Contractors who spray rice and other low crops work from narrow earth banks. A tractor cannot go there, and a knapsack sprayer is slow and wets its carrier with chemical. They need a battery-electric, six-rotor crop-spraying drone, flown by remote control, that one person can unload, fill and fly.

The maker sells 1,000 a year from a catalogue to farm dealers, at a middle price: cost matters, but so do spares that a dealer can fit with hand tools. The maker builds light machinery in metal and plastics. It does no carbon-fibre work, and assembles by hand at benches.

The drone works in sun, mud, rain splash and chemical mist, at up to 40 °C. It must take the packs that contractors already own: 12 lithium cells, 44.4 V, 22 Ah, 236 × 170 × 112 mm, 5.5 kg.

| Need | Target or limit |
|---|---|
| Spray liquid carried | 16 L |
| Mass with battery, no liquid | at most 25 kg |
| Hover with full load, using 80% of the pack | at least 8 min |
| Full thrust over take-off weight | at least 1.5 |
| Upward pull borne at each rotor | 150 N |
| Spray rate | at least 2 L/min |
| Distance between outermost spray outlets | at least 1.2 m |
| Circle swept in flight | at most 2.7 m |
| Space in a pickup bed | 1.2 × 1.2 m, 0.95 m high |
| Made ready for transport | by one person, without tools |
| Standing on a slope | 15° in any direction |
| Landing load, touching down level | twice take-off weight |
| Filling mouth, for pouring from a jug | at least 60 mm |
| Splash and chemical mist | no failure in a season |

---

**1. What each rotor and leg must carry**

I budget 21.7 kg with battery. With 16 kg of liquid that is 37.7 kg, or 6.3 kgf a rotor, and I size the drive for 6.6 kgf to allow for growth. The structure must take 150 N at each rotor. For landing I count a brim-full tank of 17 kg: 2 × 38.7 kg × 9.81 / 4 = 190 N a leg.

**2. Propeller size, between flight time and the take-off circle**

I choose 30 in (762 mm) propellers on an 814 mm radius. Neighbouring tips pass 52 mm apart and the swept circle is 2 × (814 + 381) = 2,390 mm. Hover should take about 4.9 kW, so 80% of the 977 Wh pack gives 9.6 min.
- 24 in propellers: ideal hover power rises as 1/diameter, to 6.1 kW and 7.7 min. Too short.
- 36 in propellers with the same tip gap: a circle of 2.85 m. Too wide.

**3. Getting the arms into a pickup**

Detachable arms would pack smallest, but each has two power leads and a signal lead to unplug in mud. I fold each arm sideways by 120° at 418 mm from the centre. With an upright pivot, the folded pod's centre would lie 47 mm from the next fold's centre, while their radii are 45 and 25 mm. So the pivot leans 15°, which lifts the pod 97 mm and over the next arm. Folded pods stand about 443 mm apart, so rigid 762 mm propellers would cross one another or stick out of the 1.2 m square. Each blade therefore swings on its own pivot.

**4. A fold that locks by hand**

The rotor is 396 mm beyond the fold: 150 N × 0.396 m = 59 N m. An M5 hinge bolt should not carry that, so the fork has a half-round tongue that lies on the knuckle's barrel. A threaded sleeve with a 2.5° cone wedges the two together. Eight turns by hand draw it back 16 mm and free the tongue. Disc springs on the pivot give an estimated 2 N m of friction, so an unlocked arm stays put.

**5. Tubes, clamps and hub plates**

- Inner tube, 40 × 1.5 mm: 150 N × 644 mm / 1,683 mm³ = 57 MPa at the root clamp's face.
- Outer tube, 35 × 1.5 mm: 45 MPa at the knuckle's bolt hole.

Both are 6061-T6, which the shop can saw and drill. Nylon saddles clamp each inner tube between plates 48 mm apart. The root moment of 102 N m over bolts 54 mm apart puts 0.94 kN on each of two M4 bolts. The bottom plate also carries the legs, so it is 3 mm thick; the top one is 2 mm.

**6. Direct drive**

A gearbox would add wear and sealing. A bought outrunner set drives each propeller directly, rated at 2.6 N m for an estimated 7.2 kgf. Hover at 6.6 kgf needs 2.6 × 6.6 / 7.2 = 2.4 N m, only 8% under the rating, so the motor's heat at 40 °C is to be tested. Thrust passes through the shaft's head, shaft and end washer into the lower of two sealed 6902 bearings.

**7. Liquid and battery between the legs**

Tank and pack lie under the hub, so that trim changes little as the tank empties. The pack sits on the tank and slides out to the rear. The filler rises ahead of the hub, so its cap unscrews clear of the shell. Rotational moulding gives this shape an even 3 mm wall; blowing would thin it in places. Spin-welded blind inserts keep screws out of the liquid.

**8. Legs**

Skids 440 mm long stand 550 mm apart. Legs of 20 × 1.5 mm tube splay 15°. Landing bends each by 190 N × sin 15° × 538 mm = 26 N m at its socket's mouth, or 70 MPa.

**9. Spraying**

Four bought nozzles, rated 0.6 L/min at 3 bar, give 2.4 L/min and empty the tank in 6.7 min, within one flight. The boom is 1,450 mm long, too wide for the pickup, so its ends fold back on friction hinges. A bought 60 W diaphragm pump gives up to 3.5 bar.

**10. Leads and hoses**

Hover draws 4,900 / 44.4 = 110 A through a 150 A plug, then about 18 A through each arm's 30 A plug. Arm leads lie in loose coils inside the inner tubes, which gives the folds slack. Liquid runs from sump through filter, pump and flow meter to a tee, then to a branch on each wing.

A contractor's pack may lack a protection board, so a 250 A fuse sits in the plus lead, 12 mm from the battery socket and on the same bolt. Full thrust draws 246 A. A short draws more than the 25 × 22 = 550 A that the pack is rated for, over twice the fuse's rating.

Looped under the pump, the hose to the flow meter would hang to 40 mm above the ground, where stubble could tear it and spray chemical. It goes round the pump's left end instead, about 160 mm up, in bends of about 40 mm radius, five times its diameter, so that it doesn't kink. Even if it sagged by 40 mm, it would hang no lower than the hose to the tee.

**Making 1,000 a year**

- Die casting: forks, knuckles and pod tops, 6,000 of each, then machined where they fit.
- Injection moulding: shells in ASA; clamps, sockets, tees, collars, pod bottoms and blades in PA6-GF30; tank caps in PP.
- Laser cutting: plates and tray. Sawing: all tubes; those of arms, legs and skids are then drilled in jigs.
- Forged and turned: motor base and bell. Turned: shaft, spacer and sleeve. Milled: propeller hub and boom knuckle. Stamped: propeller cap.
- Die cutting: gaskets, pads and seals.

**Assembly and service**

1. Fit sockets, standoffs and power board to the bottom plate; add root clamps, top plate and lower shell.
2. Build motors, pods and folds into complete arms; push each to its depth stop, clamp it and plug it in.
3. Bond and bolt the legs; hang the leak-tested tank between them.
4. Add boom, skids and hoses, then battery socket and fuse, avionics, canopy and propellers.
5. For service, the canopy lifts off after six screws, and an arm comes out as one unit.

**Check against the brief**

- Liquid: met, 16.7 L to the rim.
- Mass: met on the budget, 21.7 kg; weigh the first one.
- Hover: 9.6 min estimated; to be tested.
- Thrust: an estimated 10.6 kgf a rotor gives 1.7; to be tested.
- 150 N at a rotor: the tubes hold, as even 3 × 45 = 135 MPa at a bolt hole's edge is below their yield of 240. The cast fork is estimated at 127 MPa against a yield of 160, so it is to be tested, with fatigue, as is the nylon clamps' grip after creep at 40 °C.
- Spray rate: to be tested. The nozzles pass 2.4 L/min at 3 bar, but the pump's 5 L/min is its open flow, and it gives less against pressure.
- Outlets: met, 1.34 m between the outer nozzles' centres.
- Swept circle: met, 2.39 m.
- Transport space: met, about 1.0 m square and 0.82 m high.
- No tools: met for blades and boom, which move by hand; the torque that frees a muddy sleeve, and keeps it shut in flight, is to be tested.
- Slope: met. Even a centre of mass at arm height, 612 mm, shifts 164 mm at 15°, inside the skids' half length of about 210 mm, with over 40 mm left for a load that sits off centre.
- Landing: legs met, 70 MPa against a yield of 240; leg sockets, bottom plate, tees and tank hangers to be tested.
- Filling mouth: met, 70 mm inside the strainer, crossed by its lifting bar.
- Splash and mist: to be tested. The canopy laps 14 mm over the shell without a gasket, and the motors rely on bearing seals and enamelled windings.
- Spares: arms met, with hex keys. Legs missed: they are glued into sockets whose 48 × 42 mm flange can't pass the shell's 38 × 31 mm port, so the bolt must hold them without glue or the ports must grow.
- Packs: the tray has 237 mm between its lined lips for 236 mm; used packs, which swell, are to be measured.
- Unloading: 16.2 kg without the pack; one person has yet to try it.
- Price: not costed, which must come before the first sale.

Trade-offs, and what they still need:
- The main fuse guards the leads, not people, and pulling the battery plug is the only hard stop. A switch on the remote control, guarded against a knock in flight, must therefore stop all six motors, so that nobody reaches under turning blades; it isn't in the model yet. Whether the fuse holds full thrust at 40 °C and breaks the short of a full pack is to be tested.
- The propeller hub has 0.9 mm between its screw holes and pilot bore, and 0.3 mm at the bore's chamfer. If that web cracks in the runs below, the screw circle must grow.
- The blades have had no fatigue test. A thrown one can maim, so blades and hub must pass overspeed and fatigue runs at 40 °C, with the blades soaked first, as water weakens nylon.

**Blades**

Until those runs are passed, safe blades are a need missed, and it holds up the first sale. The overspeed and the hours that blades and hub must stand have still to be worked out, and their roots may have to grow. The model that follows has no such change.

design.py (build123d, millimetres) builds the pieces and their assembly, and ends with product, the parts list, where each made piece names the folder of its shop programs. Its other words: bodies: what moves as one, the first standing still; joins: how the copies of a body hold; joints: a tree, each at 0 in the pose drawn; stops: copies that meet at the end of a range; cables: drawn only; order: each copy with the way it comes from, and how far; show: about six seconds of the product at work; carries: the load of its use; yearly: how many are made in a year; spec: the ratings, loads, sizes and flows of such a product; drives: what moves each axis; tools: tool points with their payload; balances: it walks, flies, swims or balances. Part 1 of 4:

FILE: design.py
"""Agricultural spraying hexacopter: six folding arms, 30 in folding propellers, 16 L tank, four-nozzle boom.

Sizes are given in the aircraft's own frame: x to the nose, y to the left, z up from the floor.
"""

import functools
import math

from build123d import *


UP = (Align.CENTER, Align.CENTER, Align.MIN)
DOWN = (Align.CENTER, Align.CENTER, Align.MAX)
CUT = Mode.SUBTRACT
CLEAR = {3: 3.4, 4: 4.5, 5: 5.5}  # clearance holes
PITCH = {3: 0.5, 4: 0.7, 5: 0.8}
DRAFT = 1.0
CORE_DRAFT = 0.6
LEAD_IN = 0.6
SLIT = 0.8  # left between the halves of a clamp
CLOCK_HOLE_D = 4.1  # close on an M4 bolt that clocks a fitting on its tube
BORING_STOCK = 0.15  # left at the mouth of a moulded socket that is bored afterwards

# Layout
NOSE = -90  # heading of the nose
ARM_Z = 612
ROTOR_R = 814
ARM_ANGLES = [30 + 60 * k for k in range(6)]
SIDE_ANGLES = [60 * k for k in range(6)]
BLADE_ANGLES = [0, 94, 60, 133, 28, 115]  # from the nose
HANDS = [-1, 1, -1, 1, -1, 1]  # 1 turns anticlockwise, seen from above

# Hub shells: the skin lies one edge radius outside a faceted core
HUB_ARM_FLAT, HUB_SIDE_FLAT, HUB_EDGE_R = 171, 163, 20
HUB_ROWS = [(-32, 0.82), (-24, 0.996), (0, 1.0), (40, 0.993), (58, 0.84), (70, 0.42)]  # height, share of the full outline
SHELL_WALL, SHELL_PLAY = 2.0, 0.3
SHELL_R = HUB_EDGE_R - SHELL_WALL - SHELL_PLAY
SHELL_LIP = 14
SHELL_FLOOR = HUB_ROWS[0][0] - SHELL_R
SHELL_BOSSES = [(135, 22), (135, -22), (-135, 22), (-135, -22), (0, 78), (0, -78)]
SHELL_BOSS_D, SHELL_PILOT_D, DRIVER_HOLE_D = 6.0, 2.3, 7
CANOPY_SCREW_Z, INSERT_D, INSERT_L = 7, 4.0, 4
ARM_PORT_D = 48
POWER_PORT_D, SIGNAL_PORT_D, SIGNAL_PORT, PLATE_GROMMET_BORE = 44, 14, (-68, 18), 10
ANTENNA_PORT_D, ANTENNA_PORT_Y, GROMMET_SQUEEZE = 10, -48, 0.6
LEG_PORT, LEG_PORT_SHIFT, LEG_PORT_LAND = (38, 31), 9.5, 5  # the land round each port takes a foam seal
LEG_SEAL_T, LEG_SEAL_BORE = 5, 25

# Hub plates and root clamps
PLATE_T, DECK_T, PLATE_GAP = 3, 2, 48  # the bottom plate carries the legs and is the thicker
PLATE_ARM_FLAT, PLATE_SIDE_FLAT, PLATE_CORNER_R = 176, 166, 8
ACCESS_FLAT, ACCESS_PLAY = 86, 1
ACCESS_NOTCH_D, ACCESS_SLOT = 16, (26, 9)
ACCESS_SLOTS = [(x, y) for x in (-64, 64) for y in (-18, 18)]
STANDOFF_R = 77
ROOT_R, ROOT_L, ROOT_W, ROOT_WALL = 136, 68, 64, 3
ROOT_BOLTS = [(x, y) for x in (-27, 27) for y in (-26, 26)]
ROOT_BOSS_D, PRESS_NUT_D, RETAINER_HOLE_D = 9, 5.4, 3.2

# Power distribution board
BOARD_D, BOARD_T, BOARD_LIFT = 120, 2.0, 6
BOARD_SCREW_R, BOARD_SOCKET_R = 51, 45
BOARD_LEADS, BOARD_LEAD_D = [(0, 11), (0, -11)], 6  # battery plus and minus
BOARD_PUMP, BOARD_MODULE = (-14, 0), (30, 0)
XT60, XT30 = (8.2, 15.8, 7.2, 4.5), (5.2, 10.2, 5.0, 1.8)  # AMASS XT60 and XT30: thickness, width, pin pitch, pin hole
XT60_HALF, XT30_HALF = 11, 9  # height of each half when mated
MAIN_LEAD_D, POWER_LEAD_D, THIN_LEAD_D = 6.5, 4, 2.5  # 8 AWG, 12 AWG, and the pump's and signal leads

# Arms
INNER_D, OUTER_D, TUBE_WALL = 40, 35, 1.5
EYE_AT, EYE_DROP, EYE_D, EYE_WIRE = 343, 39, 38, 4  # the ring under the first arm
INNER_START = 96
STOP_R = INNER_START - 1.5
FOLD_R, FOLD_LEAN, FOLD_ANGLE = 418, 15, 120
PIVOT_X, PIVOT_Y = 7.5, -26
BOND = 0.1  # bond line in a bored socket
DIE_DRAFT, DIE_CORE_DRAFT, LUG_DRAFT, DIE_STOCK = 0.9, 1.3, 2.5, 0.3  # on the die-cast fold fittings
FORK_L, FORK_R, FORK_MOUTH_R, FORK_FLOOR, FORK_BOLT_X, FORK_PAD = 46, 25, 22.3, 4, -30, 24
FORK_LUG_T, FORK_LUG_FOOT, GUSSET_TOE_W = 6, -30, 4
LUG_ROOT_R, KEEL_ROOT_R, TONGUE_ROOT_R = 1, 8, 4  # fillets at the hinge lugs, the toe of the lug underneath and the tongue's edges
KEEL_DROP, KEEL_R, KEEL_T, KEEL_FOOT, KEEL_EYE_D = 40, 6, 5, (-18, 12), 5  # the lug under each fold
GATE_PAD = (4, 8)  # the flat on the fork that its gate is trimmed from
TONGUE_L, TONGUE_TAPER = 35, 2.5
KNUCKLE_L, KNUCKLE_R, KNUCKLE_TAIL_R, KNUCKLE_H, KNUCKLE_BOSS_R = 80, 19.7, 19.5, 14, 6
KNUCKLE_FLOOR, KNUCKLE_LUG_L, KNUCKLE_NOSE = 16, 18, 0.7
HORN_L, HORN_TIP, HORN_H, HORN_ROOT_R, STOP_PAD_L = 12, 4, 12, 1.5, 6  # the fold's stop: a horn on the knuckle, from the pivot, and its pad on the fork
LUG_CORE, LUG_CORE_D = (13.5, -22), 3.6  # cores out the root of the knuckle's lug
BACKING_X, BACKING_W = (23, 30), 3  # two half rings opposite the tongue complete its cone
PIVOT_HOLE_D, PIVOT_WASHER, PIVOT_BUSH = 5.1, (5.3, 12, 1), (5.1, 8, 7)  # the bush slides in the upper lug, so the bolt squeezes the knuckle and not the fork
PIVOT_BUSH_HOLE_D = PIVOT_BUSH[1] + 0.1
PIVOT_SPRING, PIVOT_SPRING_H = (5.2, 12, 0.6), 0.7  # DIN 2093, pressed down from 0.95: a nested pair gives 1 kN and 2 N m of friction
LOCK_D, LOCK_PITCH, LOCK_TURNS = 42, 2, 8  # M42 x 2
LOCK_UNDER = 0.15  # the knuckle's thread is cut to 6e, which leaves room for the sleeve's hard anodising
LOCK_FROM, LOCK_TO, LOCK_RESERVE = TONGUE_L + 1, 68, 4  # the tongue lies on the barrel as drawn; the reserve is left for scatter and wear
SLEEVE_FROM, SLEEVE_TO, SLEEVE_R, SLEEVE_RIBS, SLEEVE_FLUTE = 22, 53, 26.5, 18, 0.7
KNUCKLE_BOLT_X = SLEEVE_TO + LOCK_PITCH * LOCK_TURNS + 3.5

# Motor pods, about the rotor axis at the height of the arm
POD_R, POD_NECK_X, POD_NECK_R = 45, -40, 24
POD_TOP, POD_BOTTOM, POD_EDGE_R = 30, -24, 6
POD_WALL, POD_ROOF, POD_DRAFT = 2.2, 3, 2.5
POD_TUBE_END, POD_CLAMP_END, POD_CLAMP_R = -52, -96, 20.5
POD_SCREWS = [(x, y) for x in (-68, -88) for y in (-22.5, 22.5)]
POD_BOSS_D, POD_BOSS_H, POD_BLEND_R = 9, 10, 2.5
POD_BOLT_X, POD_PAD_D, POD_PAD_Z = -78, 10, 21.5  # the cross bolt that sets the rotor's axis upright
M4_WASHER, POD_SCREW_L = (4.3, 9, 0.8), 20  # ISO 7089 washers spread the screws' load on the nylon
POD_LEAD_X, POD_LEAD_D, BUSH_BORE = 32, 12, 8.8  # for three 12 AWG phase leads
PHASE_PLUG, PHASE_PIN, PHASE_X, PHASE_PITCH = (5, 6), (4, 7), 6, 7  # 4 mm bullet plugs: diameter and length of sleeve and pin
LIGHT_X, LIGHT_D = -38, 14
ESC_SIZE, ESC_X, ESC_EAR_Y, ESC_TOP = (46, 40, 15), -2, 28, 21
HEAT_CUP_R, HEAT_CUP_WALL, HEAT_PAD_D, HEAT_PAD_T, HEAT_PAD_SQUEEZED = 11.5, 2.5, 22, 1, 0.8

# Motors, from the pod's top face
MOTOR_D, MOTOR_PCD, BASE_D, BASE_T = 88.6, 40, 86, 4
STATOR_D, STATOR_H, STATOR_Z, STATOR_SLOTS = 81, 20, 9, 36
TOWER_D, TOWER_FOOT_D, TOWER_H, TOWER_WAIST_D = 34, 50, 31, 25
BEARING = (15, 28, 7)  # 6902 with C3 clearance
BEARING_SEAT = BEARING[1] - 0.02  # N7
BEARING_Z = (4, TOWER_H - BEARING[2])
SPACER_BORE, SPACER_L = 15.1, BEARING_Z[1] - BEARING_Z[0] - BEARING[2]  # between the inner rings, as long as the tower's waist
RING_Z, RING_H, RING_WALL, POLES = 5, 31, 1.4, 40
BELL_Z, BELL_TOP, BELL_BOSS_D, BELL_BOSS_TOP = 33, 38, 32, 47
BELL_COLLAR_D = 19  # bears on the upper bearing's inner ring
BELL_WINDOWS, BELL_WINDOW = 6, (22, 37, 13)  # inner and outer radius, width
SHAFT_HEAD_D, SHAFT_HEAD_PLAY, SHAFT_HEAD_H, SHAFT_END = 17, 0.06, 3, 4.5
SHAFT_FIT, SHAFT_PRESS = 14.99, 15.04  # g5, to slide through the bearings, and tight in the bell
SHAFT_TAP, SHAFT_DRILL, SHAFT_WASHER = 11, 15, (5.5, 18, 2)  # M5; an ISO 7094 washer clamps both inner rings and their spacer to the bell
PROP_PCD = 23  # four M4, as on bought propellers of this size

# Propellers
PROP_D, BLADE_PIVOT, BLADE_SWING = 762, 33, 125
PROP_PLATE_T, PROP_CAP_T, PROP_END_R = 5, 3, 11
BLADE_ROOT_T, BLADE_ROOT_R, BLADE_ROOT_L, BLADE_WASHER_T = 6.8, 11, 24, 1
BLADE_HOLE_D, SHOULDER_D, SHOULDER_PLAY, SHOULDER_L = 6.2, 6, 0.03, 16  # ISO 7379 shoulder screw, in H8 holes of cap and hub
BLADE_SPRING, BLADE_SPRING_GAP = (6.4, 12, 0.5), 0.7  # DIN 137 wave washer, 1.6 high when free
BLADE_STACK = BLADE_ROOT_T + 2 * BLADE_WASHER_T
PROP_GAP = BLADE_STACK + BLADE_SPRING_GAP
SHOULDER_SEAT, SHOULDER_SEAT_D = PROP_CAP_T + PROP_GAP + PROP_PLATE_T - SHOULDER_L, 5.1  # the nut draws the shoulder on to this step in the hub and leaves the blade free
PROP_BOSS_R = BLADE_PIVOT * math.sin(math.radians(BLADE_SWING)) - BLADE_ROOT_R
PROP_WAIST_R = 17
BLADE_L = PROP_D / 2 - BLADE_PIVOT
BLADE_CONE = 3  # the tips rise by this angle
BLADE_EDGE = 0.8  # land on both edges
BLADE_NECK_LANDS = (4.3, 3, 1.4)  # in the first rows the lands widen, so that the neck meets the root at full thickness
BLADE_RAMP = (2.5, 1.1)  # length and fall of the root's blend into the neck
FOIL = [(0, 0, 0), (0.04, 0.9, 0.2), (0.35, 1.55, 1.6), (0.7, 0.7, 1.3), (1, 0, 0)]  # control points: share of the chord, of the thickness, of the camber
BLADE_ROWS = [
    (22, -10.7, 10.7, 0, 4.4, 0), (34, -13, 11.5, 5, 4.4, 0.2), (48, -21, 15, 15, 4.4, 1.2), (66, -32, 19, 22, 4.4, 2.4), (90, -36, 21, 21, 4.4, 3),
    (125, -33, 20, 19, 4.3, 3), (170, -27, 18, 16, 4, 2.6), (220, -21, 15, 13, 3.4, 2), (270, -16, 12, 11, 2.8, 1.5),
    (310, -12, 9, 10, 2.2, 1.1), (335, -10, 6, 9, 1.8, 0.7), (BLADE_L, -8, 1, 9, 1.4, 0.3)]

# Landing gear
GEAR_D, GEAR_WALL = 20, 1.5
SKID_L, SKID_Y, SKID_Z, SKID_CAP_D = 440, 275, 13, 26
LEG_X, LEG_SPLAY = 60, 15
LEG_TOP_Z = ARM_Z - PLATE_GAP / 2 - PLATE_T
LEG_L = (LEG_TOP_Z - SKID_Z) / math.cos(math.radians(LEG_SPLAY))  # skid axis to bottom plate
LEG_TOP_Y = SKID_Y - LEG_L * math.sin(math.radians(LEG_SPLAY))
TUBE_GAP = GEAR_D / 2 + 0.5  # a tee's branch starts here
BRACE_AT, BOOM_AT, HANGER_AT, PLUG_AT = 158, 223, 360, 470  # along the leg, from the skid
TIES_AT, BUNDLE_R = (500, 295), 3.2  # the leads of pump and flow meter run down the rear left leg
TEE_R, TEE_RUN, TEE_BRANCH, TEE_BOSS, TEE_BOSS_H, TEE_PAD_H = 12.5, 44, 36, 14, 7, 12.8
SOCKET_FLANGE, SOCKET_T, SOCKET_L, SOCKET_R = (48, 42), 4, 54, 13.9
SOCKET_LEDGE, SOCKET_FLOOR, SOCKET_BOLT_AT = 5, 8, 44
SOCKET_BOLTS = [(x, y) for x in (-19, 19) for y in (-14, 14)]
COLLAR_R, COLLAR_L, COLLAR_W, COLLAR_BOLT, COLLAR_BOSS_D = 14, 22, 29, 16, 11
COLLAR_LAND = 15  # the part of its bore that grips

# Spray boom
BOOM_HINGE_Y, WING_L, WING_SWEEP = 275, 450, 3
NOZZLE_AT = (140, 395)  # along the wing, from its hinge
NOZZLE_RAKE, NOZZLE_BODY_D, NOZZLE_HEAD_Z = 5, 34, -84
NOZZLE_PORT, NOZZLE_ELBOW_Z = (38, -44), -64  # the inlet's mouth looks up, outboard of the body
NOZZLE_TIPS, NOZZLE_TIP_D, NOZZLE_TIP_L, NOZZLE_TIP_DROOP = 4, 16, 40, 30
GUARD_D, GUARD_WIRE, GUARD_Z = 84, 2, -108
HOSE_RISES = [(24, 44), (10, 10)]  # how high the hoses loop at the inner and outer nozzle, left and right
HOSE_TIE_Y, WING_TIE_AT, BRANCH_AT = 150, 300, 78
HINGE_HALF, HINGE_BLOCK_END, HINGE_L, HINGE_R, HINGE_TOOTH_Y = 13, 24, 48, 12.5, 7
HINGE_FLOOR, HINGE_BORE, HINGE_HOLE_D, HINGE_WASHER = 17, 20.2, 6.2, (6.4, 20, 1)
HINGE_SPRING, HINGE_SPRING_H = (6.2, 12.5, 0.7), 0.8  # DIN 2093 A 12.5, pressed down from 1.0: it keeps 550 N on the friction washer as that wears

# Tank: one skin, from the tail through the body and over its shoulder up the filler tower
TANK_WALL = 3  # rotationally moulded, as this shape blows too thin in places
TANK_TOP, TANK_BELT, TANK_FLOOR, SUMP_Z, NECK_TOP, TANK_REAR = 396, 330, 228, 218, 458, -182
HANGER_INSERT, MOUNT_INSERT = (26, 4, 12, 10), (22, 3, 11, 9)  # spin-weld inserts: flange and its height, pilot and its length
HANGER_FLANGE, MOUNT_FLANGE, INSERT_FLOOR, INSERT_PLAY = HANGER_INSERT[1], MOUNT_INSERT[1], 2, 0.2
TANK_HALF = SKID_Y - (TANK_TOP - SKID_Z) * math.tan(math.radians(LEG_SPLAY)) - (COLLAR_W / 2 + HANGER_FLANGE) / math.cos(math.radians(LEG_SPLAY))  # the flanks lie parallel to the legs
TANK_ROWS = [  # control sections: x and z of the back, x and z of the belly; the flank's half width at the back, lean, shoulder radius and share of the height; half width of bilge and belly
    (TANK_REAR, 330, TANK_REAR, 250, 32, 0, 14, 0.4, 34, 22),
    (TANK_REAR, 356, TANK_REAR, TANK_FLOOR, 54, 2, 26, 0.4, 62, 42),
    (-148, TANK_TOP, -152, TANK_FLOOR, 64, 5, 28, 0.4, 76, 48),
    (-114, TANK_TOP, -110, TANK_FLOOR, 104, 12, 28, 0.4, 104, 54),
    (-88, TANK_TOP, -84, TANK_FLOOR, TANK_HALF, LEG_SPLAY, 25, 0.38, 136, 58),
    (-48, TANK_TOP, -44, TANK_FLOOR, TANK_HALF, LEG_SPLAY, 25, 0.38, 144, 62),
    (10, TANK_TOP, 10, SUMP_Z, TANK_HALF, LEG_SPLAY, 25, 0.36, 146, 48),
    (72, TANK_TOP, 66, SUMP_Z, TANK_HALF, LEG_SPLAY, 25, 0.36, 152, 48),
    (104, TANK_TOP, 100, 220, TANK_HALF, LEG_SPLAY, 25, 0.4, 158, 48),
    (120, 434, 122, 225, 137, 7, 38, 0.45, 132, 38),
    (148, 434, 146, 234, 120, 2, 44, 0.5, 98, 28),
    (158, 422, 180, 254, 46, 8, 42, 0.55, 62, 24),
    (180, 420, 264, 290, 52, 2, 40, 0.65, 62, 26),
    (182, 436, 290, 380, 57, 0, 38, 0.62, 60, 26),
    (182, NECK_TOP, 296, NECK_TOP, 57, 0, 38, 0.62, 58, 24),
    (202, NECK_TOP, 274, NECK_TOP, 36, 0, 24, 0.58, 34, 12)]
SHOULDER_STEPS, FLANK_STEPS, BILGE_STEPS = 4, 2, 8
FILLER_X, FILLER_D, FILLER_H, NECK_FLARE = 238, 80, 24, 2.5
OUTLET_X, OUTLET_D, OUTLET_H = 36, 36, 24
LEDGE_D, LEDGE_DEPTH, LEDGE_SLOPE = 77, 2.5, 31  # the strainer hangs in this step, which leaves the gasket a narrow land
NECK_PITCH, NECK_TURNS, BEAD_Z = 6, 2, -18  # the thread starts this far from the rim
NECK_BEAD, BEAD_CREST, BEAD_FLANK, CAP_PLAY, FLANK_PLAY = 2.2, 2, 15, 0.5, 0.25
CAP_WALL, SKIRT_WALL, CAP_SKIRT, CAP_RELIEF, RELIEF_DEPTH = 2.4, 1.8, -20, 9, 0.1
GASKET_T, GASKET_SQUEEZED, GASKET_SEAT = 3, 2.6, 2
TRAY_X, TRAY_SIZE, TRAY_T, TRAY_LIP, TRAY_CORNER_R = -20, (240, 204), 1.5, 12, 3  # length between the lips
GRIP_W, GRIP_T = 164, 1.5  # a non-slip mat keeps the pack off the metal
TRAY_SCREWS = [(x, y) for x in (-44, 52) for y in (-94, 94)]
TRAY_FLOAT = 3  # the screws' slots point to the middle, and take up the scatter of the tank's shrinkage
STRAP_X, STRAP_W, STRAP_T, STRAP_TAIL = (-85, 85), 25, 1.5, 145  # the tail doubles back through the buckle
CHANNEL_X, CHANNEL_R, CHANNEL_DEPTH = (*STRAP_X, 0), 40, 4  # they stiffen the tank's top and let the straps through
BATTERY = (236, 170, 112)  # 12S 22 Ah
PUMP_AT, PUMP_SIZE, PUMP_PORT_X, PUMP_POST = (-118, 6), (123, 76, 52), 44, 14  # it lies across the tank, its head to the left
PUMP_SCREWS = [(x, y) for x in (-26, 14) for y in (-31, 31)]
METER_Y, METER_Z, METER_EAR = 16, 290, 26
FILTER_Y, FILTER_Z, FILTER_D, FILTER_BOWL_L = -20, 206, 44, 48
FILTER_STAND, FILTER_PORT, FILTER_SCREWS = 28, 38, (52, 80)  # its axis from the bracket, its barbs' tips from the axis, its screws above the ports
SUCTION_HOSE, PRESSURE_HOSE, BOOM_HOSE_D = (9, 12), (6, 8), 6  # bore and outside
BARB, SMALL_BARB = (6, 9.4, 10.4), (4.5, 6.3, 6.9)  # bore, shank and ridge
BARB_L, BARB_RIDGE = 13, 4.5  # the ridge stands this far from the tip, and the clip sits behind it

# Avionics
MAST_R, MAST_H, ANTENNA_D = 212, 160, 56
PAD, PAD_CORNER_R = (50, 32, 3), 3
CONTROLLER, MODULE, RADIO = (72, 48, 18), (54, 38, 14), (52, 40, 13)
MODULE_X, RADIO_X = 138, -138
SIGNAL_PLUG, SIGNAL_PLUG_DEPTH, PORT_Z = (10, 7, 4.2), 5, 8  # latching JST GH plug


def sin(degrees):
    return math.sin(math.radians(degrees))


def cos(degrees):
    return math.cos(math.radians(degrees))


def tan(degrees):
    return math.tan(math.radians(degrees))


def polar(radius, angle, across=0.0):
    return radius * cos(angle) - across * sin(angle), radius * sin(angle) + across * cos(angle)


def bolt_circle(diameter, count=4, start=45):
    return [polar(diameter / 2, start + 360 * k / count) for k in range(count)]


def outline(points, radius=0.0, plane=Plane.XY):
    """A closed outline with rounded corners."""
    with BuildSketch(plane) as s:
        Polygon(*points, align=None)
        if radius:
            fillet(s.vertices(), radius)
    return s.sketch


def hub_corners(arm_flat, side_flat):
    """Twelve corners: a narrow flat at each arm and a wide one between arms."""
    half = (side_flat - arm_flat * cos(30)) / sin(30)
    return [polar(arm_flat, angle, way * half) for angle in ARM_ANGLES for way in (-1, 1)]


def faceted(rings):
    """A solid with flat faces through rings of corners, each ring given as height and points."""
    rings = [[Vector(x, y, z) for x, y in points] for z, points in rings]
    sides = [[low[k - 1], low[k], high[k], high[k - 1]] for low, high in zip(rings, rings[1:]) for k in range(len(low))]
    return Solid(Shell([Face(Wire.make_polygon(corners)) for corners in (rings[0][::-1], *sides, rings[-1])]))


def two_way(sketch, height, taper=DRAFT):
    """A sketch on the parting plane, drawn out with draft to both sides."""
    with BuildPart() as p:
        extrude(sketch, amount=height, taper=taper)
        mirror(about=Plane.XY)
    return p.part


def rib(start, end):
    """A rib along x between two rectangles, each given as x, inner y, outer y, width."""
    with BuildPart() as p:
        loft([outline([(y0, -w / 2), (y1, -w / 2), (y1, w / 2), (y0, w / 2)], plane=Plane.YZ.offset(x)) for x, y0, y1, w in (start, end)], ruled=True)
    return p.part


def chamfered_bore(radius, land, length):
    """Half the section of a bore about x: a plain land, with a lead-in from each end."""
    side = [(land / 2, radius), (length / 2, radius + LEAD_IN), (length / 2, 0)]
    return outline(side + [(-x, r) for x, r in reversed(side)])


def tube(diameter, wall, length):
    """A length of tube along x from 0."""
    with BuildPart() as p:
        with BuildSketch(Plane.YZ):
            Circle(diameter / 2)
            Circle(diameter / 2 - wall, mode=CUT)
        extrude(amount=length)
    return p.part


# ---------------------------------------------------------------- hub

ROOT_HOLES = [polar(ROOT_R + x, angle, y) for angle in ARM_ANGLES for x, y in ROOT_BOLTS]
RETAINER_HOLES = [polar(ROOT_R, angle) for angle in ARM_ANGLES]
STOP_HOLES = [polar(STOP_R, angle) for angle in ARM_ANGLES]
STANDOFF_HOLES = [polar(STANDOFF_R, angle) for angle in SIDE_ANGLES]
BOARD_HOLES = [polar(BOARD_SCREW_R, angle) for angle in SIDE_ANGLES]
CORNERS = [(1, 1), (-1, 1), (-1, -1), (1, -1)]  # front left, rear left, rear right, front right
SOCKET_HOLES = [(a * LEG_X + x, b * LEG_TOP_Y + y) for a, b in CORNERS for x, y in SOCKET_BOLTS]
SCREW_FLAT_TILT = math.degrees(math.atan((1 - HUB_ROWS[3][1]) * HUB_SIDE_FLAT / HUB_ROWS[3][0]))
CANOPY_SEATS = [Rot(0, 0, angle) * Pos(HUB_SIDE_FLAT, 0, 0) * Rot(0, 90 - SCREW_FLAT_TILT, 0) * Pos(-CANOPY_SCREW_Z, 0, HUB_EDGE_R) for angle in SIDE_ANGLES]
PORT_START = 8  # from the hub's core to where a port begins
ARM_PORTS = [Rot(0, 0, angle) * Pos(HUB_ARM_FLAT + PORT_START, 0, 0) * Rot(0, 90, 0) for angle in ARM_ANGLES]
ANTENNA_ARM = 4
ANTENNA_PORT = Rot(0, 0, SIDE_ANGLES[ANTENNA_ARM + 1]) * Pos(HUB_SIDE_FLAT + PORT_START, ANTENNA_PORT_Y, 0) * Rot(0, 90, 0)
SPLIT_PORTS = [*((port, ARM_PORT_D) for port in ARM_PORTS), (ANTENNA_PORT, ANTENNA_PORT_D)]  # half in each shell, so the canopy lifts off alone


@functools.cache
def hub_skin(radius, open_top=False):
    """The hub's faceted body with rounded edges; open_top lets it flare on upward, as the lower shell's inside does."""
    rows = HUB_ROWS[:2] + [(24, 2 - HUB_ROWS[1][1])] if open_top else HUB_ROWS
    with BuildPart() as p:
        add(faceted([(z, hub_corners(HUB_ARM_FLAT * share, HUB_SIDE_FLAT * share)) for z, share in rows]))
        offset(amount=radius, kind=Kind.ARC)
    return p.part


def make_canopy(drilled=True):
    with BuildPart() as p:
        add(hub_skin(HUB_EDGE_R))
        add(hub_skin(HUB_EDGE_R - SHELL_WALL), mode=CUT)
        split(bisect_by=Plane.XY, keep=Keep.TOP)
        for port, diameter in SPLIT_PORTS:
            with Locations(port):
                Cylinder(diameter / 2, 20, align=UP, mode=CUT)
        if drilled:
            with Locations(*CANOPY_SEATS):
                Cylinder(CLEAR[3] / 2, 8, mode=CUT)
    return p.part


LEG_PORTS = [Pos(a * LEG_X, b * (LEG_TOP_Y + LEG_PORT_SHIFT), SHELL_FLOOR) * Rot(0, 0, 90 * b) for a, b in CORNERS]  # x points outboard
LEG_SEAL_X = (-PLATE_GAP / 2 - PLATE_T - SHELL_FLOOR + LEG_SEAL_T / 2) * tan(LEG_SPLAY) - LEG_PORT_SHIFT


def leg_port_plan(grow):
    with BuildSketch() as s:
        SlotOverall(*[size + 2 * grow for size in LEG_PORT])
    return s.sketch


def leg_wells(inset):
    """The flat seats round the leg ports, drawn in by inset."""
    with BuildPart() as p:
        extrude(Pos(0, 0, inset) * leg_port_plan(LEG_PORT_LAND - inset), amount=14, taper=-3)
    return [port * p.part for port in LEG_PORTS]


def shell_floor_ports():
    """Openings in the lower shell's floor: four legs, the power leads and the signal leads."""
    with BuildSketch(Plane.XY.offset(SHELL_FLOOR - 2)) as s:
        with Locations(*[(port.position.X, port.position.Y) for port in LEG_PORTS]):
            SlotOverall(*LEG_PORT, rotation=90)
        Circle(POWER_PORT_D / 2)
        with Locations(SIGNAL_PORT):
            Circle(SIGNAL_PORT_D / 2)
    return s.sketch


def make_lower_shell(drilled=True):
    plate = -PLATE_GAP / 2 - PLATE_T
    pad = HUB_SIDE_FLAT + SHELL_R - INSERT_L - 0.2
    with BuildPart() as room:
        add(hub_skin(SHELL_R - SHELL_WALL, open_top=True))
        add(leg_wells(SHELL_WALL))
        for angle in SIDE_ANGLES:  # pads for the canopy's inserts
            loft([outline([polar(r, angle, y) for r, y in ((pad - lean, -7 - lean), (pad + 9, -7 - lean), (pad + 9, 7 + lean), (pad - lean, 7 + lean))], plane=Plane.XY.offset(z))
                  for z, lean in ((SHELL_FLOOR, 0.6), (SHELL_LIP + 2, -0.15))], mode=CUT)
        with Locations(*[(x, y, plate) for x, y in SHELL_BOSSES]):
            Cone(SHELL_BOSS_D / 2 + 0.4, SHELL_BOSS_D / 2, plate - SHELL_FLOOR, align=DOWN, mode=CUT)
    with BuildPart() as p:
        add(hub_skin(SHELL_R))
        add(leg_wells(0))
        add(room.part, mode=CUT)
        split(bisect_by=Plane.XY.offset(SHELL_LIP), keep=Keep.BOTTOM)
        with Locations(*[(x, y, plate) for x, y in SHELL_BOSSES]):
            Cone(SHELL_PILOT_D / 2 - 0.2, SHELL_PILOT_D / 2, plate - SHELL_FLOOR - SHELL_WALL, align=DOWN, mode=CUT)
        for port, diameter in SPLIT_PORTS:
            with Locations(port):
                Cylinder(diameter / 2, 20, align=UP, mode=CUT)
            extrude(port * outline([(0, -diameter / 2), (0, diameter / 2), (-20, diameter / 2 + 1), (-20, -diameter / 2 - 1)]), amount=20, mode=CUT)
        extrude(shell_floor_ports(), amount=14, mode=CUT)
        if drilled:
            with Locations(*CANOPY_SEATS):
                Cylinder(INSERT_D / 2, 20, mode=CUT)
    return p.part


def make_leg_seal():
    """Closed-cell foam that hugs a leg socket and sticks under the shell."""
    with BuildPart() as p:
        extrude(leg_port_plan(LEG_PORT_LAND), amount=LEG_SEAL_T)
        with Locations((LEG_SEAL_X, 0)):
            Hole(LEG_SEAL_BORE / 2)
    return p.part


def make_bottom_plate():
    with BuildPart() as p:
        extrude(outline(hub_corners(PLATE_ARM_FLAT, PLATE_SIDE_FLAT), PLATE_CORNER_R), amount=PLATE_T)
        with Locations(*ROOT_HOLES):
            Hole(PRESS_NUT_D / 2)
        with Locations(*SOCKET_HOLES):
            Hole(CLEAR[4] / 2)
        with Locations(*STOP_HOLES, *STANDOFF_HOLES, *BOARD_HOLES, *SHELL_BOSSES):
            Hole(CLEAR[3] / 2)
        Hole(POWER_PORT_D / 2)
        with Locations(SIGNAL_PORT):
            Hole(SIGNAL_PORT_D / 2)
    return p.part


def make_top_plate():
    with BuildPart() as p:
        extrude(outline(hub_corners(PLATE_ARM_FLAT, PLATE_SIDE_FLAT), PLATE_CORNER_R), amount=DECK_T)
        extrude(outline(hub_corners(ACCESS_FLAT + ACCESS_PLAY, ACCESS_FLAT + ACCESS_PLAY), PLATE_CORNER_R + ACCESS_PLAY), amount=DECK_T, mode=CUT)
        with Locations(*ROOT_HOLES):
            Hole(CLEAR[4] / 2)
        with Locations(*RETAINER_HOLES):
            Hole(CLEAR[3] / 2)
        with Locations(*SHELL_BOSSES[:4]):  # a driver reaches the lower shell's screws
            Hole(DRIVER_HOLE_D / 2)
    return p.part


def make_access_plate():
    with BuildPart() as p:
        extrude(outline(hub_corners(ACCESS_FLAT, ACCESS_FLAT), PLATE_CORNER_R), amount=DECK_T)
        with BuildSketch():
            with PolarLocations(ACCESS_FLAT, 6, ARM_ANGLES[0]):  # a notch for each arm's signal lead
                SlotOverall(2 * ACCESS_NOTCH_D, ACCESS_NOTCH_D)
            with Locations(*ACCESS_SLOTS):
                SlotOverall(*ACCESS_SLOT)
        extrude(amount=DECK_T, mode=CUT)
        with Locations(*STANDOFF_HOLES):
            Hole(CLEAR[3] / 2)
    return p.part


def root_bore():
    return chamfered_bore(INNER_D / 2, ROOT_L - 3, ROOT_L + 0.4)


def make_root_clamp():
    """Half of an arm's root clamp: a saddle with a flange, two cross ribs and four bolt bosses."""
    top, low = PLATE_GAP / 2, SLIT / 2
    with BuildPart() as p:
        with Locations(Plane.YZ):
            Cylinder(INNER_D / 2 + ROOT_WALL, ROOT_L + 2)
        extrude(outline([(-40, 0), (40, 0), (40, 30), (-40, 30)], plane=Plane.YZ), amount=ROOT_L, both=True, mode=Mode.INTERSECT)
        extrude(outline([(x * ROOT_L / 2, y * ROOT_W / 2) for x, y in CORNERS], 5), amount=top + 1, taper=DRAFT, mode=Mode.INTERSECT)
        extrude(outline([(x * ROOT_L / 2, y * ROOT_W / 2) for x, y in CORNERS], 5), amount=low + ROOT_WALL, taper=DRAFT)
        with BuildSketch():
            with Locations(*{(x, 0) for x, _ in ROOT_BOLTS}):
                Rectangle(ROOT_WALL + 0.4, 2 * ROOT_BOLTS[1][1])
        extrude(amount=top, taper=DRAFT)
        with Locations(*ROOT_BOLTS, (0, 0)):
            Cone(ROOT_BOSS_D / 2 + 0.4, ROOT_BOSS_D / 2, top, align=UP)
        revolve(root_bore(), Axis.X, mode=CUT)
        with Locations(*ROOT_BOLTS):
            Cone(CLEAR[4] / 2 + 0.25, CLEAR[4] / 2, top, align=UP, mode=CUT)
        Cylinder(INSERT_D / 2, top, align=UP, mode=CUT)  # for the retaining screw's insert
        split(bisect_by=Plane.XY.offset(low), keep=Keep.TOP)
    return p.part


def socket_pins(at, angle, plug):
    """The two pins of a socket on the board: plus, then minus."""
    return [tuple(a + b for a, b in zip(at, polar(0, angle, way * plug[2] / 2))) for way in (1, -1)]


BOARD_SOCKETS = [(polar(BOARD_SOCKET_R, angle), angle) for angle in ARM_ANGLES]


def make_power_board():
    with BuildPart() as p:
        Cylinder(BOARD_D / 2, BOARD_T, align=UP)
        with Locations(*BOARD_HOLES):
            Hole(1.6)
        with Locations(*BOARD_LEADS):
            Hole(BOARD_LEAD_D / 2)
        for plug, places in ((XT60, BOARD_SOCKETS), (XT30, [(BOARD_PUMP, 0), (BOARD_MODULE, 0)])):
            with Locations(*[pin for at, angle in places for pin in socket_pins(at, angle, plug)]):
                Hole(plug[3] / 2)
    return p.part


def make_damping_pad():
    with BuildPart() as p:
        with BuildSketch():
            RectangleRounded(PAD[0], PAD[1], PAD_CORNER_R)
        extrude(amount=PAD[2])
    return p.part


# ---------------------------------------------------------------- arms

INNER_L = FOLD_R - FORK_FLOOR - INNER_START
OUTER_L = ROTOR_R + POD_TUBE_END - FOLD_R - KNUCKLE_FLOOR
LUG_Z = KNUCKLE_H / 2 + PIVOT_WASHER[2]
PIVOT = Pos(PIVOT_X, PIVOT_Y, 0)
LEAN = Rot(-FOLD_LEAN, 0, 0)
SLEEVE_STEP = TONGUE_L + LOCK_RESERVE  # the sleeve's cone ends and its thread starts


def tongue_radius(x):
    return FORK_R - x * tan(TONGUE_TAPER)


def barrel_radius(x):
    """The knuckle's barrel has the draft of the tongue's bore, so the two meet over their whole length."""
    return KNUCKLE_R - (TONGUE_L - x) * tan(DIE_CORE_DRAFT)


def socket_radii(diameter, depth, bored, stock=BORING_STOCK, draft=CORE_DRAFT):
    """A tube's socket at its floor and at its mouth: bored straight, or as its core leaves it."""
    seat = diameter / 2 + BOND
    return (seat, seat) if bored else (seat - stock - depth * tan(draft), seat - stock)


def make_inner_tube():
    with BuildPart() as p:
        add(tube(INNER_D, TUBE_WALL, INNER_L))
        with Locations((ROOT_R - INNER_START, 0, 0)):  # takes the retaining screw's tip
            Cylinder(RETAINER_HOLE_D / 2, INNER_D, align=UP, mode=CUT)
        with Locations(Pos(FOLD_R + FORK_BOLT_X - INNER_START, 0, 0) * LEAN):
            Cylinder(CLOCK_HOLE_D / 2, 2 * INNER_D, mode=CUT)
    return p.part


OUTER_HOLES = [Pos(KNUCKLE_BOLT_X - KNUCKLE_FLOOR, 0, 0), Pos(OUTER_L + POD_BOLT_X - POD_TUBE_END, 0, 0) * LEAN.inverse()]  # the knuckle's bolt and the pod's


def make_outer_tube():
    with BuildPart() as p:
        add(tube(OUTER_D, TUBE_WALL, OUTER_L))
        with Locations(*OUTER_HOLES):
            Cylinder(CLOCK_HOLE_D / 2, 2 * OUTER_D, mode=CUT)
    return p.part


EAR_Y, EAR_Z = PIVOT_Y - PIVOT_X, LUG_Z + FORK_LUG_T  # outside of the fork's lugs
KEEL = LEAN.inverse() * Rot(90, 0, 0)  # the lug under the fold hangs plumb: y up, z across the arm


def fork_lug(machined):
    """A round-nosed hinge lug on the fork's end face, about its own middle plane: milled flat, or as cast."""
    half = FORK_LUG_T / 2 + DIE_STOCK * (not machined)
    foot, nose = half + 2 * PIVOT_X * tan(LUG_DRAFT) * (not machined), 2 * PIVOT_X + 1
    with BuildPart() as p:
        with BuildSketch():
            with BuildLine():
                ends = [(PIVOT_X * (1 + sin(LUG_DRAFT)), PIVOT_Y + way * PIVOT_X * cos(LUG_DRAFT)) for way in (1, -1)]
                roots = [(0, y + way * x * tan(LUG_DRAFT)) for (x, y), way in zip(ends, (1, -1))]
                ThreePointArc(ends[0], (2 * PIVOT_X, PIVOT_Y), ends[1])
                Polyline(ends[0], *roots, ends[1])
            make_face()
        extrude(amount=FORK_LUG_T, both=True)
        with BuildSketch(Plane.XZ) as cheeks:
            Polygon((0, foot), (nose, half), (nose, 2 * FORK_LUG_T), (0, 2 * FORK_LUG_T), align=None)
            if machined:
                fillet(cheeks.vertices().sort_by_distance((0, 0, 0))[0], LUG_ROOT_R)
            mirror(about=Plane.XZ)
        extrude(amount=60, both=True, mode=CUT)
    return p.part


def fork_keel():
    """The pointed lug under the collar."""
    thin = KEEL_T / 2 + KEEL_FOOT[0] * tan(LUG_DRAFT)
    with BuildPart() as p:
        with BuildSketch():
            with BuildLine():
                ends = [(way * KEEL_R * cos(25), -KEEL_DROP - KEEL_R * sin(25)) for way in (-1, 1)]
                ThreePointArc(ends[0], (0, -KEEL_DROP - KEEL_R), ends[1])
                Polyline(ends[0], *[(x, 2 - FORK_R) for x in KEEL_FOOT], ends[1])
            make_face()
        extrude(amount=KEEL_T, both=True)
        extrude(outline([(KEEL_FOOT[0], -thin), (0, -KEEL_T / 2), (-KEEL_FOOT[0], -thin), (-KEEL_FOOT[0], thin), (0, KEEL_T / 2), (KEEL_FOOT[0], thin)], plane=Plane.XZ),
                amount=60, both=True, mode=Mode.INTERSECT)
    return p.part


def make_fold_fork(machined=True):
    """The fixed half of a fold: a slim collar on the inner tube, two hinge lugs with the stop pad between them, a lug underneath, and the tongue that the sleeve wedges."""
    floor, mouth = socket_radii(INNER_D, FORK_L - FORK_FLOOR, machined, DIE_STOCK, DIE_CORE_DRAFT)
    way, lean, ear = INNER_D / 2 - TUBE_WALL - 1, tan(DIE_DRAFT), 2 * DIE_STOCK - EAR_Y
    levels = [(0, 0, side * (LUG_Z + FORK_LUG_T / 2)) for side in (1, -1)]
    with BuildPart() as p:
        revolve(outline([(0, 0), (0, barrel_radius(0)), (TONGUE_L, barrel_radius(TONGUE_L)), (TONGUE_L, tongue_radius(TONGUE_L)), (0, FORK_R), (-FORK_L, FORK_MOUTH_R), (-FORK_L, 0)]), Axis.X)
        with Locations(KEEL):
            add(fork_keel())
        fillet(p.edges(Select.NEW).sort_by(Axis.X)[-1], KEEL_ROOT_R)
        with BuildSketch() as open_side:  # leaves the half-round tongue
            Polygon((0, 1.5), (0, -FORK_L), (FORK_L, -FORK_L), (FORK_L, 1.5 + FORK_L * tan(LUG_DRAFT)), align=None)
            fillet(open_side.vertices().sort_by_distance((0, 0, 0))[0], TONGUE_ROOT_R)
        extrude(amount=FORK_L, both=True, mode=CUT)
        with Locations(*levels):
            add(fork_lug(machined))
        with Locations(Rot(180, 0, 0)):
            with Locations(*levels):  # a gusset behind each lug, and the stop pad between them
                add(rib((0, way, ear, FORK_LUG_T + 2 * (LUG_ROOT_R + DIE_STOCK)), (FORK_LUG_FOOT, way, way + 1, GUSSET_TOE_W)))
            add(rib(*[(x, way, -PIVOT_Y - (PIVOT_X - x) * tan(LUG_DRAFT), 2 * LUG_Z) for x in (0, -STOP_PAD_L)]))
        with Locations(Rot(90, 0, 0), Rot(-90, 0, 0)):  # flats for the cross bolt
            add(rib((0, way, FORK_PAD - FORK_BOLT_X * lean, 9), (FORK_BOLT_X - 6, way, FORK_PAD - 6 * lean, 7.5)))
        add(rib((0, way, FORK_R + DIE_STOCK, GATE_PAD[1]), (-GATE_PAD[0], way, FORK_R + DIE_STOCK - GATE_PAD[0] * lean, GATE_PAD[1] - 0.5)))
        revolve(outline([(0, 0), (0, way), (-FORK_FLOOR, way + 0.3), (-FORK_FLOOR, floor), (LEAD_IN - FORK_L, mouth), (-FORK_L, mouth + LEAD_IN), (-FORK_L, 0)]), Axis.X, mode=CUT)
        if machined:
            with Locations(PIVOT):
                Cylinder(PIVOT_HOLE_D / 2, 60, mode=CUT)
                Cylinder(PIVOT_BUSH_HOLE_D / 2, 30, align=UP, mode=CUT)
            with Locations((FORK_BOLT_X, 0)):
                Cylinder(CLOCK_HOLE_D / 2, 60, mode=CUT)
            with Locations(KEEL * Pos(0, -KEEL_DROP, 0)):
                Cylinder(KEEL_EYE_D / 2, 2 * KEEL_T, mode=CUT)
    return p.part


def knuckle_bores(bored):
    """The cable way from the hinge end, and the tube's socket from the tail."""
    floor, mouth = socket_radii(OUTER_D, KNUCKLE_L - KNUCKLE_FLOOR, bored, DIE_STOCK, DIE_CORE_DRAFT)
    way = OUTER_D / 2 - TUBE_WALL - 0.7
    return ([(0, 0), (0, way + KNUCKLE_FLOOR * tan(LUG_DRAFT)), (KNUCKLE_FLOOR, way), (KNUCKLE_FLOOR, 0)],
            [(KNUCKLE_FLOOR, 0), (KNUCKLE_FLOOR, floor), (KNUCKLE_L - LEAD_IN, mouth), (KNUCKLE_L, mouth + LEAD_IN), (KNUCKLE_L, 0)])


def knuckle_lug():
    """The hinge boss, and the horn that lies on the fork's stop pad when the arm is folded."""
    heel, toe, tip = [(PIVOT * Pos(polar(reach, 180 + FOLD_ANGLE - LUG_DRAFT, across))).position for reach, across in ((KNUCKLE_BOSS_R, 0), (HORN_L, 0), (HORN_L, HORN_TIP))]
    back = PIVOT_X - KNUCKLE_BOSS_R
    with BuildSketch() as plan:
        with BuildLine():
            Polyline(heel, toe, tip, (KNUCKLE_LUG_L, heel.Y), (KNUCKLE_LUG_L, -12), (back, -12), (back, PIVOT_Y))
            ThreePointArc((back, PIVOT_Y), (PIVOT_X, PIVOT_Y - KNUCKLE_BOSS_R), heel)
        make_face()
        fillet(plan.vertices().sort_by_distance(heel)[0], HORN_ROOT_R)
    with BuildPart() as p:
        add(two_way(plan.sketch, KNUCKLE_H / 2, 1.5))
        with BuildSketch(Plane(PIVOT * Rot(0, 0, 180 + FOLD_ANGLE) * Rot(90, 0, 0))):  # the horn passes between the fork's gussets
            Polygon((KNUCKLE_BOSS_R, KNUCKLE_H / 2), (PIVOT_X, HORN_H / 2), (2 * HORN_L, HORN_H / 2), (2 * HORN_L, KNUCKLE_H / 2), align=None)
            mirror(about=Plane.XZ)
        extrude(amount=2 * HORN_L, both=True, mode=CUT)
    return p.part


def make_fold_knuckle(machined=True):
    """The moving half of a fold: a threaded barrel on the outer tube, its hinge lug, and two half rings for the sleeve's cone."""
    crest = LOCK_D / 2 + DIE_STOCK * (not machined)
    with BuildPart() as backing:
        for x in BACKING_X:
            top = [(end, tongue_radius(end)) for end in (x - BACKING_W / 2, x + BACKING_W / 2)]
            revolve(outline([(x - BACKING_W / 2 - 0.8, OUTER_D / 2), *top, (x + BACKING_W / 2 + 0.8, OUTER_D / 2)]), Axis.X)
        extrude(outline([(-3.5, -30), (-2, 0), (-3.5, 30), (-30, 30), (-30, -30)], plane=Plane.YZ), amount=TONGUE_L, dir=(1, 0, 0), mode=Mode.INTERSECT)
    with BuildPart() as p:
        revolve(outline([(0, 0), (0, barrel_radius(0) - KNUCKLE_NOSE), (PIVOT_X, barrel_radius(PIVOT_X)), (TONGUE_L, KNUCKLE_R), (LOCK_FROM, KNUCKLE_R), (LOCK_FROM + crest - KNUCKLE_R, crest),
                         (LOCK_TO - crest + KNUCKLE_TAIL_R, crest), (LOCK_TO, KNUCKLE_TAIL_R), (KNUCKLE_L, KNUCKLE_TAIL_R), (KNUCKLE_L, 0)]), Axis.X)
        add(knuckle_lug())
        add(backing.part)
        for bore in knuckle_bores(machined):
            revolve(outline(bore), Axis.X, mode=CUT)
        with Locations(Pos(LUG_CORE), Pos(LUG_CORE) * Rot(180, 0, 0)):
            Cone(LUG_CORE_D / 2 - 0.45, LUG_CORE_D / 2, KNUCKLE_H / 2, align=UP, mode=CUT)
        if machined:
            with Locations(PIVOT):
                Cylinder(PIVOT_HOLE_D / 2, 60, mode=CUT)
            with Locations((KNUCKLE_BOLT_X, 0)):
                Cylinder(CLOCK_HOLE_D / 2, 60, mode=CUT)
        else:
            with Locations(PIVOT, PIVOT * Rot(180, 0, 0)):  # cored, then drilled to size
                Cone(PIVOT_HOLE_D / 2 - 0.7, PIVOT_HOLE_D / 2 - 0.25, KNUCKLE_H / 2, align=UP, mode=CUT)
    return p.part


SLEEVE_SECTION = [polar(SLEEVE_R - depth, 360 * (k + share) / SLEEVE_RIBS) for k in range(SLEEVE_RIBS)
                  for share, depth in ((-0.35, SLEEVE_FLUTE), (-0.2, 0), (0.2, 0), (0.35, SLEEVE_FLUTE))]


def make_lock_sleeve():
    """A length of ribbed extrusion; its cone wedges the fork's tongue on to the knuckle."""
    with BuildPart() as p:
        extrude(outline(SLEEVE_SECTION, plane=Plane.YZ.offset(SLEEVE_FROM)), amount=SLEEVE_TO - SLEEVE_FROM)
        revolve(outline([(SLEEVE_FROM, 0), (SLEEVE_FROM, tongue_radius(SLEEVE_FROM)), (SLEEVE_STEP, tongue_radius(SLEEVE_STEP)), (SLEEVE_STEP, LOCK_D / 2),
                         (SLEEVE_TO, LOCK_D / 2), (SLEEVE_TO, 0)]), Axis.X, mode=CUT)
    return p.part

# ---------------------------------------------------------------- pods and motors


def pod_plan(inset, z):
    """The pod's teardrop, drawn in by inset."""
    big, small = POD_R - inset, POD_NECK_R - inset
    angle = math.degrees(math.acos((POD_R - POD_NECK_R) / POD_NECK_X))
    a, b = polar(big, angle), (POD_NECK_X + small * cos(angle), small * sin(angle))
    with BuildSketch(Plane.XY.offset(z)) as s:
        with BuildLine():
            ThreePointArc((a[0], -a[1]), (big, 0), a)
            Line(a, b)
            ThreePointArc(b, (POD_NECK_X - small, 0), (b[0], -b[1]))
            Line((b[0], -b[1]), (a[0], -a[1]))
        make_face()
    return s.sketch


@functools.cache
def pod_body(height, inset, edge):
    with BuildPart() as p:
        extrude(pod_plan(inset, 0), amount=height, taper=POD_DRAFT)
        fillet(p.edges().group_by(Axis.Z)[-1], edge)
    return p.part


def pod_half(height, roof, edge):
    """A tub with half of the tube clamp, its four bosses and the cross bolt's seat, open downward."""
    with BuildPart() as p:
        with Locations(Plane.YZ.offset(POD_CLAMP_END)):
            Cylinder(POD_CLAMP_R, POD_NECK_X - POD_CLAMP_END, align=UP)
        split(bisect_by=Plane.XY, keep=Keep.TOP)
        split(bisect_by=Plane((POD_CLAMP_END, 0, 0), z_dir=(cos(2), 0, -sin(2))))
        add(pod_body(height, 0, edge))
        fillet(p.edges(Select.NEW).filter_by_position(Axis.Z, 1, height), POD_BLEND_R)
        with BuildSketch():
            with Locations(*{((POD_SCREWS[0][0] + POD_SCREWS[2][0]) / 2, y) for _, y in POD_SCREWS}):
                SlotCenterToCenter(POD_SCREWS[0][0] - POD_SCREWS[2][0], POD_BOSS_D + 2)
        extrude(amount=3.2, taper=POD_DRAFT)
        with Locations(*POD_SCREWS):
            Cone(POD_BOSS_D / 2 + 0.4, POD_BOSS_D / 2, POD_BOSS_H, align=UP)
        with Locations((POD_BOLT_X, 0)):
            Cone(POD_PAD_D / 2 + 1, POD_PAD_D / 2, POD_PAD_Z, align=UP)
        add(pod_body(height - roof, POD_WALL, max(edge - POD_WALL, 1.5)), mode=CUT)
        with Locations(Plane.YZ.offset(POD_CLAMP_END - 1)):
            Cylinder(OUTER_D / 2, POD_NECK_X - POD_CLAMP_END, align=UP, mode=CUT)
        split(bisect_by=Plane.XY.offset(SLIT / 2), keep=Keep.TOP)
    return p.part


ESC_POSTS = [(ESC_X, way * ESC_EAR_Y) for way in (1, -1)]


def make_pod_top(drilled=True):
    """Die-cast: it carries the motor, and takes the controller's heat through a cup in its roof."""
    pilot, cup = BEARING_SEAT / 2 - 0.1, POD_TOP - ESC_TOP - HEAT_PAD_SQUEEZED
    with BuildPart() as p:
        add(pod_half(POD_TOP, POD_ROOF, 2))
        with Locations(*[(x, y, POD_TOP - 1) for x, y in ESC_POSTS]):
            Cone(3.2, 3.6, POD_TOP - 1 - ESC_TOP, align=DOWN)
        with Locations((0, 0, POD_TOP)):
            Cone(HEAT_CUP_R, HEAT_CUP_R + 0.3, cup, align=DOWN)
            Cone(HEAT_CUP_R - HEAT_CUP_WALL, HEAT_CUP_R - HEAT_CUP_WALL + 0.3, cup - HEAT_CUP_WALL, align=DOWN, mode=CUT)
        fillet(p.edges(Select.LAST).filter_by(GeomType.CIRCLE).sort_by(Axis.Z)[0], 1)
        revolve(outline([(11.5, POD_TOP - 1), (11.5, POD_TOP + 1.2), (pilot - 0.3, POD_TOP + 1.2), (pilot, POD_TOP + 0.8), (pilot, POD_TOP - 1)], plane=Plane.XZ))  # pilot for the motor
        with Locations(*POD_SCREWS):  # cored, then drilled and tapped
            Cone(1.55, 1.25, POD_BOSS_H, align=UP, mode=CUT)
        if drilled:
            with Locations(*[(x, y, POD_TOP) for x, y in bolt_circle(MOTOR_PCD)]):
                Cylinder(CLEAR[4] / 2, 8, mode=CUT)
            with Locations((POD_LEAD_X, 0, POD_TOP)):
                Cylinder(POD_LEAD_D / 2, 8, mode=CUT)
            with Locations((POD_BOLT_X, 0)):
                Cylinder(CLOCK_HOLE_D / 2, POD_TOP, align=UP, mode=CUT)
            with Locations(*POD_SCREWS):
                Cylinder(2, POD_BOSS_H + 2, align=UP, mode=CUT)
            with Locations(*[(x, y, ESC_TOP) for x, y in ESC_POSTS]):
                Cylinder(1.5, 12, align=UP, mode=CUT)
    return p.part


def make_pod_bottom():
    """Drawn floor up, as it lies in its mould."""
    with BuildPart() as p:
        add(pod_half(-POD_BOTTOM, POD_WALL, POD_EDGE_R))
        with Locations(*POD_SCREWS):
            Cone(CLEAR[4] / 2 + 0.15, CLEAR[4] / 2, POD_BOSS_H + 2, align=UP, mode=CUT)
        with Locations((POD_BOLT_X, 0)):
            Cone(CLEAR[4] / 2 + 0.3, CLEAR[4] / 2, POD_PAD_Z, align=UP, mode=CUT)
        extrude(pod_floor_ports(), amount=8, mode=CUT)
    return p.part


def pod_floor_ports():
    with BuildSketch(Plane.XY.offset(-POD_BOTTOM - 4)) as s:
        with Locations((LIGHT_X, 0)):
            Circle(LIGHT_D / 2)
        with GridLocations(10, 0, 4, 1):  # air and drain slots
            SlotOverall(34, 3, rotation=90)
    return s.sketch


def make_motor_base():
    """The flange and the tower that carries the stator and both bearings."""
    seat, waist = BEARING_SEAT / 2, TOWER_WAIST_D / 2
    with BuildPart() as p:
        with BuildSketch(Plane.XZ):
            Polygon((seat + 0.4, 0), (BASE_D / 2, 0), (BASE_D / 2, BASE_T), (TOWER_FOOT_D / 2, BASE_T), (TOWER_FOOT_D / 2, STATOR_Z), (TOWER_D / 2, STATOR_Z),
                    (TOWER_D / 2, TOWER_H - 0.5), (TOWER_D / 2 - 0.5, TOWER_H), (seat + 0.4, TOWER_H), (seat, TOWER_H - 0.4), (seat, BEARING_Z[1]), (waist, BEARING_Z[1]),
                    (waist, BEARING_Z[0] + BEARING[2]), (seat, BEARING_Z[0] + BEARING[2]), (seat, 0.4), align=None)
        revolve()
        with Locations(*bolt_circle(MOTOR_PCD)):
            Cylinder(2, STATOR_Z, align=UP, mode=CUT)
        with Locations((POD_LEAD_X, 0)):
            Hole(POD_LEAD_D / 2)
    return p.part


def make_motor_bell():
    """The rotor's end cap: a spigot for the magnet ring, cooling windows and the propeller face."""
    ring, spigot = RING_Z + RING_H, MOTOR_D / 2 - RING_WALL
    with BuildPart() as p:
        with BuildSketch(Plane.XZ):
            Polygon((BEARING[0] / 2, TOWER_H), (BELL_COLLAR_D / 2, TOWER_H), (BELL_COLLAR_D / 2, BELL_Z), (spigot - 0.4, BELL_Z), (spigot, BELL_Z + 0.4), (spigot, ring), (MOTOR_D / 2, ring),
                    (MOTOR_D / 2, BELL_TOP - 1.5), (MOTOR_D / 2 - 1.5, BELL_TOP), (BELL_BOSS_D / 2, BELL_TOP), (BELL_BOSS_D / 2, BELL_BOSS_TOP),
                    (BEARING[0] / 2 + 0.4, BELL_BOSS_TOP), (BEARING[0] / 2, BELL_BOSS_TOP - 0.4), align=None)
        revolve()
        extrude(bell_windows(), amount=BELL_BOSS_TOP, mode=CUT)
        with Locations(*bolt_circle(PROP_PCD)):
            Hole(2)
    return p.part


def bell_windows():
    inner, outer, width = BELL_WINDOW
    with BuildSketch() as s:
        for k in range(BELL_WINDOWS):
            Polygon(*[polar(r, 360 * k / BELL_WINDOWS, way * width * r / (inner + outer) * 1.6) for r, way in ((inner, -1), (outer, -1), (outer, 1), (inner, 1))], align=None)
        fillet(s.vertices(), 3.5)
    return s.sketch


def make_motor_shaft():
    fit, press, head = SHAFT_FIT / 2, SHAFT_PRESS / 2, (SHAFT_HEAD_D - SHAFT_HEAD_PLAY) / 2
    with BuildPart() as p:
        with BuildSketch(Plane.XZ):
            Polygon((0, SHAFT_END), (fit - 0.4, SHAFT_END), (fit, SHAFT_END + 0.4), (fit, TOWER_H), (press, TOWER_H + 1), (press, BELL_BOSS_TOP), (head, BELL_BOSS_TOP),
                    (head, BELL_BOSS_TOP + SHAFT_HEAD_H - 0.5), (head - 0.5, BELL_BOSS_TOP + SHAFT_HEAD_H), (0, BELL_BOSS_TOP + SHAFT_HEAD_H), align=None)
        revolve()
        with Locations((0, 0, SHAFT_END)):  # M5, and its tap drill
            Cylinder(2.5, SHAFT_TAP, align=UP, mode=CUT)
            Cylinder(2.1, SHAFT_DRILL, align=UP, mode=CUT)
    return p.part


def make_bearing_spacer():
    with BuildPart() as p:
        Cylinder(BELL_COLLAR_D / 2, SPACER_L, align=UP)
        Hole(SPACER_BORE / 2)
        chamfer(p.edges(Select.LAST).filter_by(GeomType.CIRCLE).sort_by(Axis.Z)[-1], 0.4)
    return p.part


# ---------------------------------------------------------------- propellers

BLADE_PIVOTS = [(BLADE_PIVOT, 0), (-BLADE_PIVOT, 0)]


def prop_plan():
    """Outline of the hub and its cap: round ends at the blade pivots, swelling to the boss."""
    big, small = PROP_WAIST_R, PROP_END_R
    angle = math.degrees(math.acos((big - small) / BLADE_PIVOT))
    a, b = polar(big, angle), (BLADE_PIVOT + small * cos(angle), small * sin(angle))
    with BuildSketch() as s:
        with BuildLine():
            for w in (1, -1):
                ThreePointArc((w * b[0], -w * b[1]), (w * (BLADE_PIVOT + small), 0), (w * b[0], w * b[1]))
                Line((w * b[0], w * b[1]), (w * a[0], w * a[1]))
                ThreePointArc((w * a[0], w * a[1]), (0, w * big), (-w * a[0], w * a[1]))
                Line((-w * a[0], w * a[1]), (-w * b[0], w * b[1]))
        make_face()
    return s.sketch


def make_prop_hub():
    with BuildPart() as p:
        extrude(prop_plan(), amount=PROP_PLATE_T)
        Cylinder(PROP_BOSS_R, PROP_PLATE_T + PROP_GAP, align=UP)
        Hole(SHAFT_HEAD_D / 2)
        chamfer(p.edges(Select.LAST).filter_by(GeomType.CIRCLE).sort_by(Axis.Z)[0], LEAD_IN)
        with Locations(*bolt_circle(PROP_PCD)):
            Hole(4.2 / 2)
        with Locations(*[(x, y, PROP_PLATE_T) for x, y in BLADE_PIVOTS]):
            CounterBoreHole(SHOULDER_SEAT_D / 2, SHOULDER_D / 2, PROP_PLATE_T - SHOULDER_SEAT)
    return p.part


def make_prop_cap():
    with BuildPart() as p:
        extrude(prop_plan(), amount=PROP_CAP_T)
        with Locations(*bolt_circle(PROP_PCD)):
            Hole(CLEAR[4] / 2)
        with Locations(*BLADE_PIVOTS):
            Hole(SHOULDER_D / 2)
    return p.part


def blade_section(x, trail, lead, pitch, thick, camber, land):
    """An aerofoil, thickest at a third of the chord, with a land on each edge."""
    rise = max(x - BLADE_ROWS[1][0], 0) * tan(BLADE_CONE)
    skins = [[(x, lead + (trail - lead) * u, rise + (lead + (trail - lead) * u) * tan(pitch) + camber * arch + way * (land + (thick - land) * swell) / 2)
              for u, swell, arch in FOIL] for way in (1, -1)]
    edges = [Edge.make_bezier(*skin) for skin in skins]
    return Wire([edges[0], Edge.make_line(edges[0] @ 1, edges[1] @ 1), edges[1], Edge.make_line(edges[1] @ 0, edges[0] @ 0)])


@functools.cache
def blade_foil():
    lands = BLADE_NECK_LANDS + (BLADE_EDGE,) * (len(BLADE_ROWS) - len(BLADE_NECK_LANDS))
    return Solid.make_loft([blade_section(*row, land) for row, land in zip(BLADE_ROWS, lands)])
